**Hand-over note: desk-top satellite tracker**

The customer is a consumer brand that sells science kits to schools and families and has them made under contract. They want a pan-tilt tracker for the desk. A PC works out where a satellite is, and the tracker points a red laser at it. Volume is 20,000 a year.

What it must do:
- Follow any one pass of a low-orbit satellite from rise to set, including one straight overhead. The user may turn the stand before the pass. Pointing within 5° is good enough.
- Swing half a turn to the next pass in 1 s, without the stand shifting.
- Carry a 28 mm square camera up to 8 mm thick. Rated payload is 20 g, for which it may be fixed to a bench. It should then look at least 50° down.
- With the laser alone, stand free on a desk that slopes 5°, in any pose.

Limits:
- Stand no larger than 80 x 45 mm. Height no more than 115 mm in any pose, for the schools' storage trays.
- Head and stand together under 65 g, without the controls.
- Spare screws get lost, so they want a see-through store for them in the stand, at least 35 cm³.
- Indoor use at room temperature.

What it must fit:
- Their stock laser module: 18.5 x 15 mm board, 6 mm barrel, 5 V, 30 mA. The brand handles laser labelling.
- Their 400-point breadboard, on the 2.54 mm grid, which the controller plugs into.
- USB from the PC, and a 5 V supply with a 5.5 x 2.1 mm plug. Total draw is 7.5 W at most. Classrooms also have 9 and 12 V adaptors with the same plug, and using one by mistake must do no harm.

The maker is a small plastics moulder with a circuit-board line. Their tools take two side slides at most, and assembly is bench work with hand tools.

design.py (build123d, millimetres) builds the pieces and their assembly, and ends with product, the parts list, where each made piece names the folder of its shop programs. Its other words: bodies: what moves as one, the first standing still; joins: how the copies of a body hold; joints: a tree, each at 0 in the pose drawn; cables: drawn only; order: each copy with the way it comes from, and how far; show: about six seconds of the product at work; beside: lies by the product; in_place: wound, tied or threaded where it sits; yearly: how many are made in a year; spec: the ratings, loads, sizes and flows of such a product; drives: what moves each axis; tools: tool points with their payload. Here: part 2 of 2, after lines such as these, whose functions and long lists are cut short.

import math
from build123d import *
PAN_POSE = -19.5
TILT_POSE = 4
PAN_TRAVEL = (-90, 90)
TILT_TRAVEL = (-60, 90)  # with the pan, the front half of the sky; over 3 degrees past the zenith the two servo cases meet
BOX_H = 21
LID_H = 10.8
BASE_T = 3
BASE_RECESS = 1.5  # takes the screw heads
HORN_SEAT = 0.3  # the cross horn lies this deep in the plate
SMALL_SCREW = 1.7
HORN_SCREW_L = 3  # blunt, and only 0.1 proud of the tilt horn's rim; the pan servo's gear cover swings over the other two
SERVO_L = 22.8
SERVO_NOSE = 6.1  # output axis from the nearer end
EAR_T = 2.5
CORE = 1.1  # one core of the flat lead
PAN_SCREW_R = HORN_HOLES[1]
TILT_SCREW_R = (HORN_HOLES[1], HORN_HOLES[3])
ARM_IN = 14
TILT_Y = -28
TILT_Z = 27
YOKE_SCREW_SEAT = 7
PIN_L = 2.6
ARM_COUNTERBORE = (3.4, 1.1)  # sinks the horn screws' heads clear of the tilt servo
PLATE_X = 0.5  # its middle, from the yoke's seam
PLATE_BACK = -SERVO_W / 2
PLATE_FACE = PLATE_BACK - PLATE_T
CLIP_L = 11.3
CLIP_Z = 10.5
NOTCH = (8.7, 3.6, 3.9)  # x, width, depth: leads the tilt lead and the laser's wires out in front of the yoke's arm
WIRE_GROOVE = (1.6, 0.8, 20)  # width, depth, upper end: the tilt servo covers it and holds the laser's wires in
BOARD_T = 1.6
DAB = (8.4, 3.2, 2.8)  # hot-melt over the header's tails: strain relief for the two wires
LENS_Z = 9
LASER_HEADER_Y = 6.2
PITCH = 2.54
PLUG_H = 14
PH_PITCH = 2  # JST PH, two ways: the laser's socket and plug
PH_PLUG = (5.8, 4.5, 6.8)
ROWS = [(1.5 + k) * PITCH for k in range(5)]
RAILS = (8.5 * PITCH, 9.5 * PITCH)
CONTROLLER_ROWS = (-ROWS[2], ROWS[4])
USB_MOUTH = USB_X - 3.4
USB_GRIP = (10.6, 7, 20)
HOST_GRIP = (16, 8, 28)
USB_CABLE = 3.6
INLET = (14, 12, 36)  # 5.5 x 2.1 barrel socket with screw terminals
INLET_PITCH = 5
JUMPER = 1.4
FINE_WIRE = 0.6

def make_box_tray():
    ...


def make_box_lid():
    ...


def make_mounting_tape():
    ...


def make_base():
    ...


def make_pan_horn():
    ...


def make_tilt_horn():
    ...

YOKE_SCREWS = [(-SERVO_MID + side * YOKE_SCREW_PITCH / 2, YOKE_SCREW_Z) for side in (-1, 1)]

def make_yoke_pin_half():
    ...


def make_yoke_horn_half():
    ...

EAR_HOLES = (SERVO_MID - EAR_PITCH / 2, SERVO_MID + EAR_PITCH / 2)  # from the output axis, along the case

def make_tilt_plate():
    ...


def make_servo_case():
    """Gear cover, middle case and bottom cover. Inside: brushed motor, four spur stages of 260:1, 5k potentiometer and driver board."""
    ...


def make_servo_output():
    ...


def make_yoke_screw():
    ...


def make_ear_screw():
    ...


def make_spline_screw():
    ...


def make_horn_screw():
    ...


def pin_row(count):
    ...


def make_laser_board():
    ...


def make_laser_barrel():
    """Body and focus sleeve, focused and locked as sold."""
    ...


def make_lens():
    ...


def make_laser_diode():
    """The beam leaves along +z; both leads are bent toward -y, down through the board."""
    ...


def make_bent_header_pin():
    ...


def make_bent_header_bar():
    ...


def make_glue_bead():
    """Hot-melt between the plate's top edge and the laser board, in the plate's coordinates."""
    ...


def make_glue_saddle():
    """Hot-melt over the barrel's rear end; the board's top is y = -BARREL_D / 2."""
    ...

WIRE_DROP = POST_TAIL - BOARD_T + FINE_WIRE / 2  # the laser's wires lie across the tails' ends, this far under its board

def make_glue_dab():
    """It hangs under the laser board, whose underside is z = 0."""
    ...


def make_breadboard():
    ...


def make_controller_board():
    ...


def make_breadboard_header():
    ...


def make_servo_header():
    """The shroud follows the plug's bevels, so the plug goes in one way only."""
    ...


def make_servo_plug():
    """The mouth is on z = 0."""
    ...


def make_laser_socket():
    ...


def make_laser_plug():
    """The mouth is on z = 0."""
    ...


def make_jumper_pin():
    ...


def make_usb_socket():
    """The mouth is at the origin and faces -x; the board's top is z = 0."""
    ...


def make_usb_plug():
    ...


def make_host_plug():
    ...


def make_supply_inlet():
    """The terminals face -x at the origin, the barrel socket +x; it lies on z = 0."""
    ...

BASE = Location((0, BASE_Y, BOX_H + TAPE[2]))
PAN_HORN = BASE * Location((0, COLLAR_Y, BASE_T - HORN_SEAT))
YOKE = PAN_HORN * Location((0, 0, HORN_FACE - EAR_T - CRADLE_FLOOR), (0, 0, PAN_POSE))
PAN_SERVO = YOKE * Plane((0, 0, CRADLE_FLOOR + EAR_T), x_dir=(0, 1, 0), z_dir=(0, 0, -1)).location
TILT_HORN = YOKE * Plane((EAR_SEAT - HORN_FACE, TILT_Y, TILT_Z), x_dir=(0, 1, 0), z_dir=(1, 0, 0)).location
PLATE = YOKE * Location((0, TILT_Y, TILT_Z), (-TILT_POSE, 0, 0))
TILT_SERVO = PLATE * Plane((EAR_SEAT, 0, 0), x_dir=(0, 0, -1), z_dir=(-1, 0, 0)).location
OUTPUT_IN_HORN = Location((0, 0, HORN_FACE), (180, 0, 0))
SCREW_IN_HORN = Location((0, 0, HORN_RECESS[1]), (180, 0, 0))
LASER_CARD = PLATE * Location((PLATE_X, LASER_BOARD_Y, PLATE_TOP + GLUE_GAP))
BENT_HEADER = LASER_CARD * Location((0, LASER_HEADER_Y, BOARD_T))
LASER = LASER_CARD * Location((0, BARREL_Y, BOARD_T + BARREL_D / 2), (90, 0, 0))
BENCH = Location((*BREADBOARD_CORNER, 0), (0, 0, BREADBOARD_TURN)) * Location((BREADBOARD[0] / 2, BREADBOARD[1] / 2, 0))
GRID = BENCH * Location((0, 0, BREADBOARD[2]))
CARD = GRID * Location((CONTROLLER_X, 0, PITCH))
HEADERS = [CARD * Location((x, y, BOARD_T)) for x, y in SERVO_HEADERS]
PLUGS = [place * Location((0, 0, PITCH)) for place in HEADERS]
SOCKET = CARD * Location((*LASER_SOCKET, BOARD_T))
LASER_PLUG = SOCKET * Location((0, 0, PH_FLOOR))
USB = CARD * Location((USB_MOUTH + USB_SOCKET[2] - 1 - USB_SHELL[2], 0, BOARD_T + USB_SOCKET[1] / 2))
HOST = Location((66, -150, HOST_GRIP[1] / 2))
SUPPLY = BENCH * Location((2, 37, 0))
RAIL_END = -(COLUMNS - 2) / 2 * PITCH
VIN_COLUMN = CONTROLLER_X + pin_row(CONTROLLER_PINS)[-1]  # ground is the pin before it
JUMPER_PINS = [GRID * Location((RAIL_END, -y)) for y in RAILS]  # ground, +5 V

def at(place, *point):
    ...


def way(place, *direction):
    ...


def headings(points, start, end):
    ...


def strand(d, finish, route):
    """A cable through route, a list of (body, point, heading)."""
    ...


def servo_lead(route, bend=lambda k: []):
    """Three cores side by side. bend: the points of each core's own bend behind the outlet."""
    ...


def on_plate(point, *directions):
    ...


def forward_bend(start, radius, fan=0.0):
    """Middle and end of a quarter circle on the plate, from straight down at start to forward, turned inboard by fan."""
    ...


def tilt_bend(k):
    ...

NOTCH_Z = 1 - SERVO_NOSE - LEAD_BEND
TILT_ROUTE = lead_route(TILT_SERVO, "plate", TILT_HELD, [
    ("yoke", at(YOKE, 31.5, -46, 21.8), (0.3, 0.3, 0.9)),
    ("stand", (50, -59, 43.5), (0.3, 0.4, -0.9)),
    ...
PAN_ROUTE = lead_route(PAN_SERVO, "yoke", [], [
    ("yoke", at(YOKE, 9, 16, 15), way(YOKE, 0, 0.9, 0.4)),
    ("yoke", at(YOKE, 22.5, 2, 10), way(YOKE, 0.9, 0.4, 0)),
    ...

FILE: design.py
def laser_wire(side, finish):
    """From a tail of the bent header, down the groove under the tilt servo, through the notch and along the back of the tilt lead."""
    apart, sunk, bend = side * FINE_WIRE * 0.6, PLATE_BACK - WIRE_GROOVE[1] / 2, 3 * FINE_WIRE
    lift = (CORE + FINE_WIRE) * 0.55
    above = NOTCH_Z + lift
    route = [("plate", at(LASER_CARD, x, LASER_HEADER_Y - apart, -WIRE_DROP), way(PLATE, 1, 0, 0)) for x in (side * PITCH, DAB[0] / 2)]
    route += [on_plate((NOTCH[0] - apart, -3.6, 22), (0, -0.7, -0.7))]
    route += [on_plate((NOTCH[0] - apart, sunk, z), (0, 0, -1)) for z in (SERVO_L - SERVO_NOSE, above + bend)]
    route += forward_bend((NOTCH[0] - apart, sunk, above + bend), bend)
    route += [(on, point + across * apart + across.cross(heading).normalized() * lift, heading) for on, point, heading, across in TILT_ROUTE[2:-2]]
    route += [("stand", at(LASER_PLUG, side * PH_PITCH / 2, y, PH_PLUG[2] + z), way(LASER_PLUG, *heading)) for y, z, heading in ((-12, 12, (0, 1, 0)), (0, 0, (0, 0, -1)))]
    return strand(FINE_WIRE, finish, route)


def fixed(d, finish, points, start, end):
    points = [Vector(point) for point in points]
    return strand(d, finish, [("stand", point, heading) for point, heading in zip(points, headings(points, start, end))])


def supply_wire(k, finish):
    side = 2 * k - 1
    apart = Vector(0, 0, side * JUMPER / 2)
    points = [at(JUMPER_PINS[k], 0, 0, PLUG_H), Vector(73, -50, 43) + apart * 2, Vector(93, -59, 56) + apart, Vector(122, -52, 42) + apart * 2,
              at(SUPPLY, -16, side * INLET_PITCH / 2, 14), at(SUPPLY, 2, side * INLET_PITCH / 2, INLET[1] / 3)]
    return fixed(JUMPER, finish, points, (0, 0, 1), way(SUPPLY, 1, 0, 0))


if __name__ == "__main__":
    servo_case, servo_output = make_servo_case(), make_servo_output()
    yoke_screw, ear_screw, spline_screw, horn_screw = make_yoke_screw(), make_ear_screw(), make_spline_screw(), make_horn_screw()
    breadboard_header, servo_header, servo_plug, jumper_pin = make_breadboard_header(), make_servo_header(), make_servo_plug(), make_jumper_pin()
    bent_header_pin = make_bent_header_pin()
    assembly = Compound(children=[
        Location((0, 0, 0)) * make_box_tray(),  # Box tray-1
        Location((0, 0, BOX_H - LID_H)) * make_box_lid(),  # Box lid-1
        Location((0, 0, BOX_H)) * make_mounting_tape(),  # Mounting tape-1
        BASE * make_base(),  # Base-1
        PAN_HORN * make_pan_horn(),  # Pan horn-1
        *[PAN_HORN * Location((0, side * PAN_SCREW_R, BASE_RECESS - BASE_T + HORN_SEAT), (180, 0, 0)) * horn_screw for side in (-1, 1)],  # Horn screw
        PAN_HORN * OUTPUT_IN_HORN * servo_output,  # Servo output-1
        PAN_HORN * SCREW_IN_HORN * spline_screw,  # Spline screw-1
        PAN_SERVO * servo_case,  # Servo case-1
        YOKE * make_yoke_pin_half(),  # Yoke pin half-1
        YOKE * make_yoke_horn_half(),  # Yoke horn half-1
        *[YOKE * Location((YOKE_SCREW_SEAT, y, z), (0, 90, 0)) * yoke_screw for y, z in YOKE_SCREWS],  # Yoke screw
        TILT_HORN * make_tilt_horn(),  # Tilt horn-1
        *[YOKE * Location((-ARM_IN - ARM_COUNTERBORE[1], TILT_Y + r, TILT_Z), (0, 90, 0)) * horn_screw for r in TILT_SCREW_R],  # Horn screw
        TILT_HORN * OUTPUT_IN_HORN * servo_output,  # Servo output-2
        TILT_HORN * SCREW_IN_HORN * spline_screw,  # Spline screw-2
        TILT_SERVO * servo_case,  # Servo case-2
        PLATE * make_tilt_plate(),  # Tilt plate-1
        *[TILT_SERVO * Location((-x, 0, EAR_T)) * ear_screw for x in EAR_HOLES],  # Ear screw
        PLATE * make_glue_bead(),  # Glue bead-1
        LASER_CARD * make_laser_board(),  # Laser board-1
        BENT_HEADER * make_bent_header_bar(),  # Bent header bar-1
        *[BENT_HEADER * Location((x, 0)) * bent_header_pin for x in pin_row(3)],  # Bent header pin
        LASER_CARD * Location((0, LASER_HEADER_Y)) * make_glue_dab(),  # Glue dab-1
        LASER * make_laser_barrel(),  # Laser barrel-1
        LASER * make_laser_diode(),  # Laser diode-1
        LASER * Location((0, 0, LENS_Z)) * make_lens(),  # Lens-1
        LASER * make_glue_saddle(),  # Glue saddle-1
        BENCH * make_breadboard(),  # Breadboard-1
        CARD * make_controller_board(),  # Controller board-1
        *[CARD * Location((0, y, 0), (180, 0, 0)) * breadboard_header for y in CONTROLLER_ROWS],  # Breadboard header
        *[place * servo_header for place in HEADERS],  # Servo header
        *[place * servo_plug for place in PLUGS],  # Servo plug
        SOCKET * make_laser_socket(),  # Laser socket-1
        LASER_PLUG * make_laser_plug(),  # Laser plug-1
        CARD * Location((USB_MOUTH, 0, BOARD_T)) * make_usb_socket(),  # USB socket-1
        USB * make_usb_plug(),  # USB plug-1
        HOST * make_host_plug(),  # Host plug-1
        *[place * jumper_pin for place in JUMPER_PINS],  # Jumper pin
        SUPPLY * make_supply_inlet(),  # Supply inlet-1
    ])

SERVO = "hobby servo micro 9 g, plastic gears 260:1, 0.18 N m, 4.8 to 6 V, 0.7 A stalled"
MODULE = "laser module KY-008, laser diode 650 nm 5 mW with lens, series resistor and bent 1x3 pin header, 5 V 30 mA"
BENT_PINS = [f"Bent header pin-{k}" for k in (1, 2, 3)]
MODULE_PARTS = ["Laser board-1", "Laser barrel-1", "Laser diode-1", "Lens-1", "Bent header bar-1", *BENT_PINS]
HOT_MELT = {"bought": "hot-melt glue, EVA resin", "material": "resin", "finish": "clear"}  # blobs of EVA laid by hand
BLACK = {"material": "ABS", "finish": "black plastic"}
HORN = {"material": "PA6", "finish": "white plastic"}
LEFT, RIGHT, ABOVE = list(way(YOKE, -1, 0, 0)), list(way(YOKE, 1, 0, 0)), list(way(PLATE, 0, 0, 1))
TOP, BOTTOM = [0, 0, 1], [0, 0, -1]

product = {
    "name": "Servo pan-tilt satellite tracker",
    "yearly": 20000,
    "pieces": {
        "Box tray": {"folder": "box_tray", "material": "PS", "finish": "clear"},
        "Box lid": {"folder": "box_lid", "material": "PS", "finish": "clear"},
        "Base": {"folder": "base", **BLACK},
        "Yoke pin half": {"folder": "yoke_pin_half", **BLACK},
        "Yoke horn half": {"folder": "yoke_horn_half", **BLACK},
        "Tilt plate": {"folder": "tilt_plate", **BLACK},
        "Controller board": {"folder": "controller_board", "material": "FR4", "finish": "blue plastic"},
        "Servo case": {"bought": SERVO, "material": "PC", "finish": "#1c2f9e plastic", "grams": 8.6},
        "Servo output": {"bought": SERVO, "material": "acetal (POM)", "finish": "white plastic", "grams": 0.4},
        "Pan horn": {"bought": "servo horn, cross, 20 teeth 4.8 mm, as supplied with a 9 g servo, long arms trimmed", **HORN, "grams": 0.25},
        "Tilt horn": {"bought": "servo horn, single arm, 20 teeth 4.8 mm, as supplied with a 9 g servo, tip trimmed", **HORN, "grams": 0.2},
        "Yoke screw": {"bought": "TAPPING 2x12"},
        "Ear screw": {"bought": "TAPPING 2x8"},
        "Spline screw": {"bought": "TAPPING 2x5"},
        "Horn screw": {"bought": f"TAPPING {SMALL_SCREW}x{HORN_SCREW_L}"},
        "Laser board": {"bought": MODULE, "material": "FR4", "finish": "black plastic", "grams": 0.85},
        "Laser barrel": {"bought": MODULE, "material": "brass C360", "finish": "brass", "grams": 1.4},
        "Laser diode": {"bought": MODULE, "material": "copper", "finish": "gold", "grams": 0.15},
        "Lens": {"bought": MODULE, "material": "acrylic", "finish": "clear", "grams": 0.015},
        "Bent header bar": {"bought": MODULE, "material": "PBT-GF30", "finish": "black plastic", "grams": 0.06},
        "Bent header pin": {"bought": MODULE, "material": "brass C260", "finish": "nickel", "grams": 0.04},
        "Mounting tape": {"bought": "double-sided adhesive tape, clear, removable, 22 mm wide", "material": "PET", "finish": "clear", "grams": 0.15},
        "Glue bead": {**HOT_MELT, "grams": 0.17},
        "Glue saddle": {**HOT_MELT, "grams": 0.05},
        "Glue dab": {**HOT_MELT, "grams": 0.08},
        "Breadboard": {"bought": "solderless breadboard, 400 points, bronze contact strips, 2 A", "material": "ABS", "finish": "white plastic", "grams": 38},
        "Breadboard header": {"bought": "pin header 1x8, 2.54 mm pitch, straight, 3 A", "material": "PBT-GF30", "finish": "black plastic", "grams": 0.5},
        "Servo header": {"bought": "servo connector for boards, shrouded and keyed pin header 1x3, 2.54 mm pitch, straight, 3 A", "material": "PBT-GF30", "finish": "black plastic", "grams": 0.55},
        "Servo plug": {"bought": "servo connector, 3-way crimp housing with contacts, 3 A", "material": "PA6", "finish": "black plastic", "grams": 0.4},
        "Laser socket": {"bought": "JST PH connector for boards B2B-PH-K, 2-way, keyed, 2 A", "material": "PA6", "finish": "white plastic", "grams": 0.12},
        "Laser plug": {"bought": "JST PH connector PHR-2, 2-way crimp housing with contacts, keyed, 2 A", "material": "PA6", "finish": "white plastic", "grams": 0.1},
        "Jumper pin": {"bought": "jumper wire connector, male crimp pin in housing, 3 A", "material": "PA6", "finish": "black plastic", "grams": 0.15},
        "USB socket": {"bought": "USB micro-B socket for boards, 5 V 1.8 A", "material": "stainless steel 304", "finish": "nickel", "grams": 0.25},
        "USB plug": {"bought": "USB plug, micro-B, moulded on its cable, 5 V 2 A", "material": "PVC", "finish": "black plastic", "grams": 2.5},
        "Host plug": {"bought": "USB plug, USB-A, moulded on its cable, 5 V 2 A", "material": "PVC", "finish": "black plastic", "grams": 6},
        "Supply inlet": {"bought": "DC barrel socket 5.5 x 2.1 with screw terminals, 5 V 2.5 A supply inlet", "material": "PVC", "finish": "black plastic", "grams": 5},
    },
    "bodies": {
        "stand": ["Box tray-1"],
        "yoke": ["Servo case-1", "Yoke pin half-1", "Yoke horn half-1", "Yoke screw-1", "Yoke screw-2", "Tilt horn-1", "Horn screw-3", "Horn screw-4", "Servo output-2", "Spline screw-2"],
        "plate": ["Tilt plate-1", "Servo case-2", "Ear screw-1", "Ear screw-2", "Glue bead-1", "Glue saddle-1", "Glue dab-1", *MODULE_PARTS],
    },
    "joins": [
        ["Box lid-1", "Box tray-1", "snap"],
        ["Mounting tape-1", "Box lid-1", "glue"],
        ["Base-1", "Mounting tape-1", "glue"],
        ["Pan horn-1", "Servo output-1", "press"],
        ["Tilt horn-1", "Servo output-2", "press"],
        *[["Servo case-1", half, "press"] for half in ("Yoke pin half-1", "Yoke horn half-1")],  # the halves shut on each other, with their ribs crushed on the servo
        ["Glue bead-1", "Tilt plate-1", "glue"],
        ["Glue bead-1", "Laser board-1", "glue"],
        ["Glue saddle-1", "Laser board-1", "glue"],
        ["Glue saddle-1", "Laser barrel-1", "glue"],
        ["Glue dab-1", "Laser board-1", "glue"],
        ["Laser diode-1", "Laser barrel-1", "press"],
        *[[copy, "Laser board-1", "solder"] for copy in ("Laser diode-1", *BENT_PINS)],
        *[[copy, "Controller board-1", "solder"] for copy in ("Breadboard header-1", "Breadboard header-2", "Servo header-1", "Servo header-2", "Laser socket-1", "USB socket-1")],
        # These are plugged: spring contacts hold them, and they pull off by hand
        *[[copy, "Breadboard-1", "press"] for copy in ("Breadboard header-1", "Breadboard header-2", "Jumper pin-1", "Jumper pin-2")],
        *[[f"Servo plug-{k}", f"Servo header-{k}", "press"] for k in (1, 2)],  # pan, tilt
        ["Laser plug-1", "Laser socket-1", "press"],
        ["USB plug-1", "USB socket-1", "press"],
    ],
    "joints": [
        {"name": "pan", "type": "hinge", "on": "stand", "moves": "yoke", "at": list(YOKE.position), "axis": TOP, "range": [end - PAN_POSE for end in PAN_TRAVEL]},
        {"name": "tilt", "type": "hinge", "on": "yoke", "moves": "plate", "at": list(PLATE.position), "axis": LEFT, "range": [end - TILT_POSE for end in TILT_TRAVEL]},
    ],
    # 0.18 N m stalled, a third of it steadily; 0.12 s for 60 degrees. The controller ramps each slew over 0.7 s or more, so that the box keeps north.
    "drives": [
        {"joint": "pan", "by": ["Servo output-1", "Servo case-1"], "rated": 0.06, "peak": 0.18, "speed": 500, "brake": False},
        {"joint": "tilt", "by": ["Servo output-2", "Servo case-2"], "rated": 0.06, "peak": 0.18, "speed": 500, "brake": False},
    ],
    # The bracket takes 20 g, an estimate, with its base peeled off the tape and screwed to a bench by its four holes.
    #   The loose box is a desk stand for the laser alone: facing sideways and looking down, 14 g in the clips would tip it. Only that set-up is drawn
    "tools": [{"on": "Tilt plate-1", "at": list(at(PLATE, PLATE_X, PLATE_FACE - CLIP_L / 2, CLIP_Z)), "payload_kg": 0.02}],
    # Servo rail: 5 V 2.5 A at the supply inlet; white (+) and black jumpers to the breadboard's front rails, two white links to the controller's
    #   first pins, then fuse F1 and the MOSFETs Q3 and Q1, back to back, which block a reversed supply. The slide switch SW1 turns both off:
    #   the stop cuts both drives and the laser. So do D4 and Q4 above about 5.7 V, against a wrong adaptor. 1.4 A with both servos stalled.
    # Logic rail: 4.7 V 30 mA from the USB cable or the servo rail, through a diode each, for the ATtiny841 and the CH340N.
    #   The TVS array U3 guards the USB socket's data lines and its 5 V.
    # Pan servo: keyed header J3, 50 Hz pulses from PA0, by its three-core lead. Tilt servo: header J4, PA1, likewise.
    #   Each servo holds its own bridge driver and potentiometer; there is no brake, fan or further sensor.
    # Laser: keyed two-way socket J5, which takes no servo plug; 5 V 30 mA switched by Q2 from PA2, by two fine wires along the tilt lead.
    "cables": [
        *servo_lead(PAN_ROUTE),
        *servo_lead(TILT_ROUTE, tilt_bend),
        laser_wire(-1, "black plastic"),
        laser_wire(1, "#c0281e plastic"),
        supply_wire(0, "black plastic"),
        supply_wire(1, "white plastic"),
        fixed(JUMPER, "white plastic", [at(GRID, 0, -RAILS[1], 0), (86, -70, 31), (74, -55, 24), (85, -61, 15.5), at(GRID, 2, -16, 5), at(GRID, VIN_COLUMN - 5, -15.5, 8),
                                        at(GRID, VIN_COLUMN, -ROWS[4], 0)], TOP, BOTTOM),
        fixed(JUMPER, "white plastic", [at(GRID, RAIL_END + 4 * PITCH, -RAILS[0], 0), at(GRID, RAIL_END + 7 * PITCH, -RAILS[0], 7.5), at(GRID, -2, -19, 3),
                                        at(GRID, VIN_COLUMN - 10.5, -18, 8), at(GRID, VIN_COLUMN - PITCH, -ROWS[4], 0)], TOP, BOTTOM),
        fixed(USB_CABLE, "black rubber", [at(USB, -USB_GRIP[2], 0, 0), (78, -40, 14.5), (51, -47, 17), (34, -67, 15.5), (23, -88, 10.5), (7, -116, 3), (4, -136, 2), at(HOST, -46, 1, -1.5),
                                          at(HOST, -HOST_GRIP[2], 0, 0)], way(USB, -1, 0, 0), way(HOST, 1, 0, 0)),
    ],
    "order": [
        {"put": ["Box tray-1"]},
        {"put": ["Box lid-1"], "from": TOP, "travel": 10},
        {"put": ["Mounting tape-1"], "from": TOP, "travel": 5},
        # The horn half stays in the fixture, and each part is fast before the next comes. Both servos are first driven to mid travel, and pushed
        #   into their horns at the nearest tooth; the controller stores what is left as an offset, with the pulse limits.
        {"group": "bracket", "steps": [
            {"put": ["Yoke horn half-1"]},
            {"put": ["Tilt horn-1"], "from": LEFT, "travel": 10},
            {"put": ["Horn screw-3", "Horn screw-4"], "from": RIGHT, "travel": 10},
            {"put": ["Servo case-2", "Servo output-2"], "from": RIGHT, "travel": 15},
            {"put": ["Spline screw-2"], "from": LEFT, "travel": 10},
            {"put": ["Servo case-1", "Servo output-1"], "from": RIGHT, "travel": 15},
            {"put": ["Yoke pin half-1"], "from": RIGHT, "travel": 20},
            {"put": ["Yoke screw-1", "Yoke screw-2"], "from": RIGHT, "travel": 25},
            {"group": "head", "steps": [  # the laser's wires are soldered on and laid in the plate's groove
                {"put": ["Tilt plate-1"]},
                {"put": ["Glue bead-1"], "in_place": "poured"},
                {"put": MODULE_PARTS, "from": ABOVE, "travel": 12},
                {"put": ["Glue saddle-1", "Glue dab-1"], "in_place": "poured"},
            ]},
            {"put": ["@head"], "path": [list(way(PLATE, PIN_L, 0, 0)), list(way(PLATE, 0, -20, 0))]},  # posts astride the servo, then the eye onto the pin
            {"put": ["Ear screw-1", "Ear screw-2"], "from": LEFT, "travel": 20},
            {"group": "foot", "steps": [
                {"put": ["Base-1"]},
                {"put": ["Pan horn-1"], "from": TOP, "travel": 12},
                {"put": ["Horn screw-1", "Horn screw-2"], "from": BOTTOM, "travel": 10},
            ]},
            {"put": ["@foot"], "from": BOTTOM, "travel": 15},
            {"put": ["Spline screw-1"], "from": BOTTOM, "travel": 12},
        ]},
        {"put": ["@bracket"], "from": TOP, "travel": 20},
        {"put": ["Breadboard-1"], "from": TOP, "travel": 15},
        {"group": "controller", "steps": [
            {"put": ["Controller board-1"]},
            {"put": ["USB socket-1"], "from": TOP, "travel": 6},
            {"put": ["Servo header-1", "Servo header-2", "Laser socket-1"], "from": TOP, "travel": 6},
            {"put": ["Breadboard header-1", "Breadboard header-2"], "from": BOTTOM, "travel": 6},
        ]},
        {"put": ["@controller"], "from": TOP, "travel": 15},
        {"put": ["Servo plug-1", "Servo plug-2", "Laser plug-1"], "from": TOP, "travel": 12},
        {"put": ["Jumper pin-1"], "from": TOP, "travel": 12},
        {"put": ["Jumper pin-2"], "from": TOP, "travel": 12},
        {"put": ["USB plug-1"], "from": list(way(USB, -1, 0, 0)), "travel": 10},
        {"put": ["Host plug-1", "Supply inlet-1"], "from": TOP, "travel": 15},
    ],
    "show": [
        {"move": {"pan": -60, "tilt": -TILT_POSE}, "seconds": 1},
        {"light": True, "seconds": 0.3},
        {"move": {"pan": -35, "tilt": 45}, "seconds": 1, "steady": True},
        {"move": {"pan": 20, "tilt": 80}, "seconds": 0.9, "steady": True},
        {"move": {"pan": 75, "tilt": 45}, "seconds": 0.9, "steady": True},
        {"move": {"pan": 100, "tilt": -TILT_POSE}, "seconds": 1, "steady": True},
        {"move": {"pan": 0, "tilt": 0}, "seconds": 1},
    ],
    "beside": ["Breadboard-1", "Controller board-1", "Breadboard header-1", "Breadboard header-2", "Servo header-1", "Servo header-2", "Laser socket-1", "Servo plug-1",
               "Servo plug-2", "Laser plug-1", "USB socket-1", "USB plug-1", "Jumper pin-1", "Jumper pin-2", "Host plug-1", "Supply inlet-1"],
    # Bracket with servos, laser (an estimate) and the box that it stands on. The controls, about 60 g, lie beside it and are not counted.
    "spec": {"grams": 37 + 3 + 19.5, "volts": 5, "watts": 7.5},
}
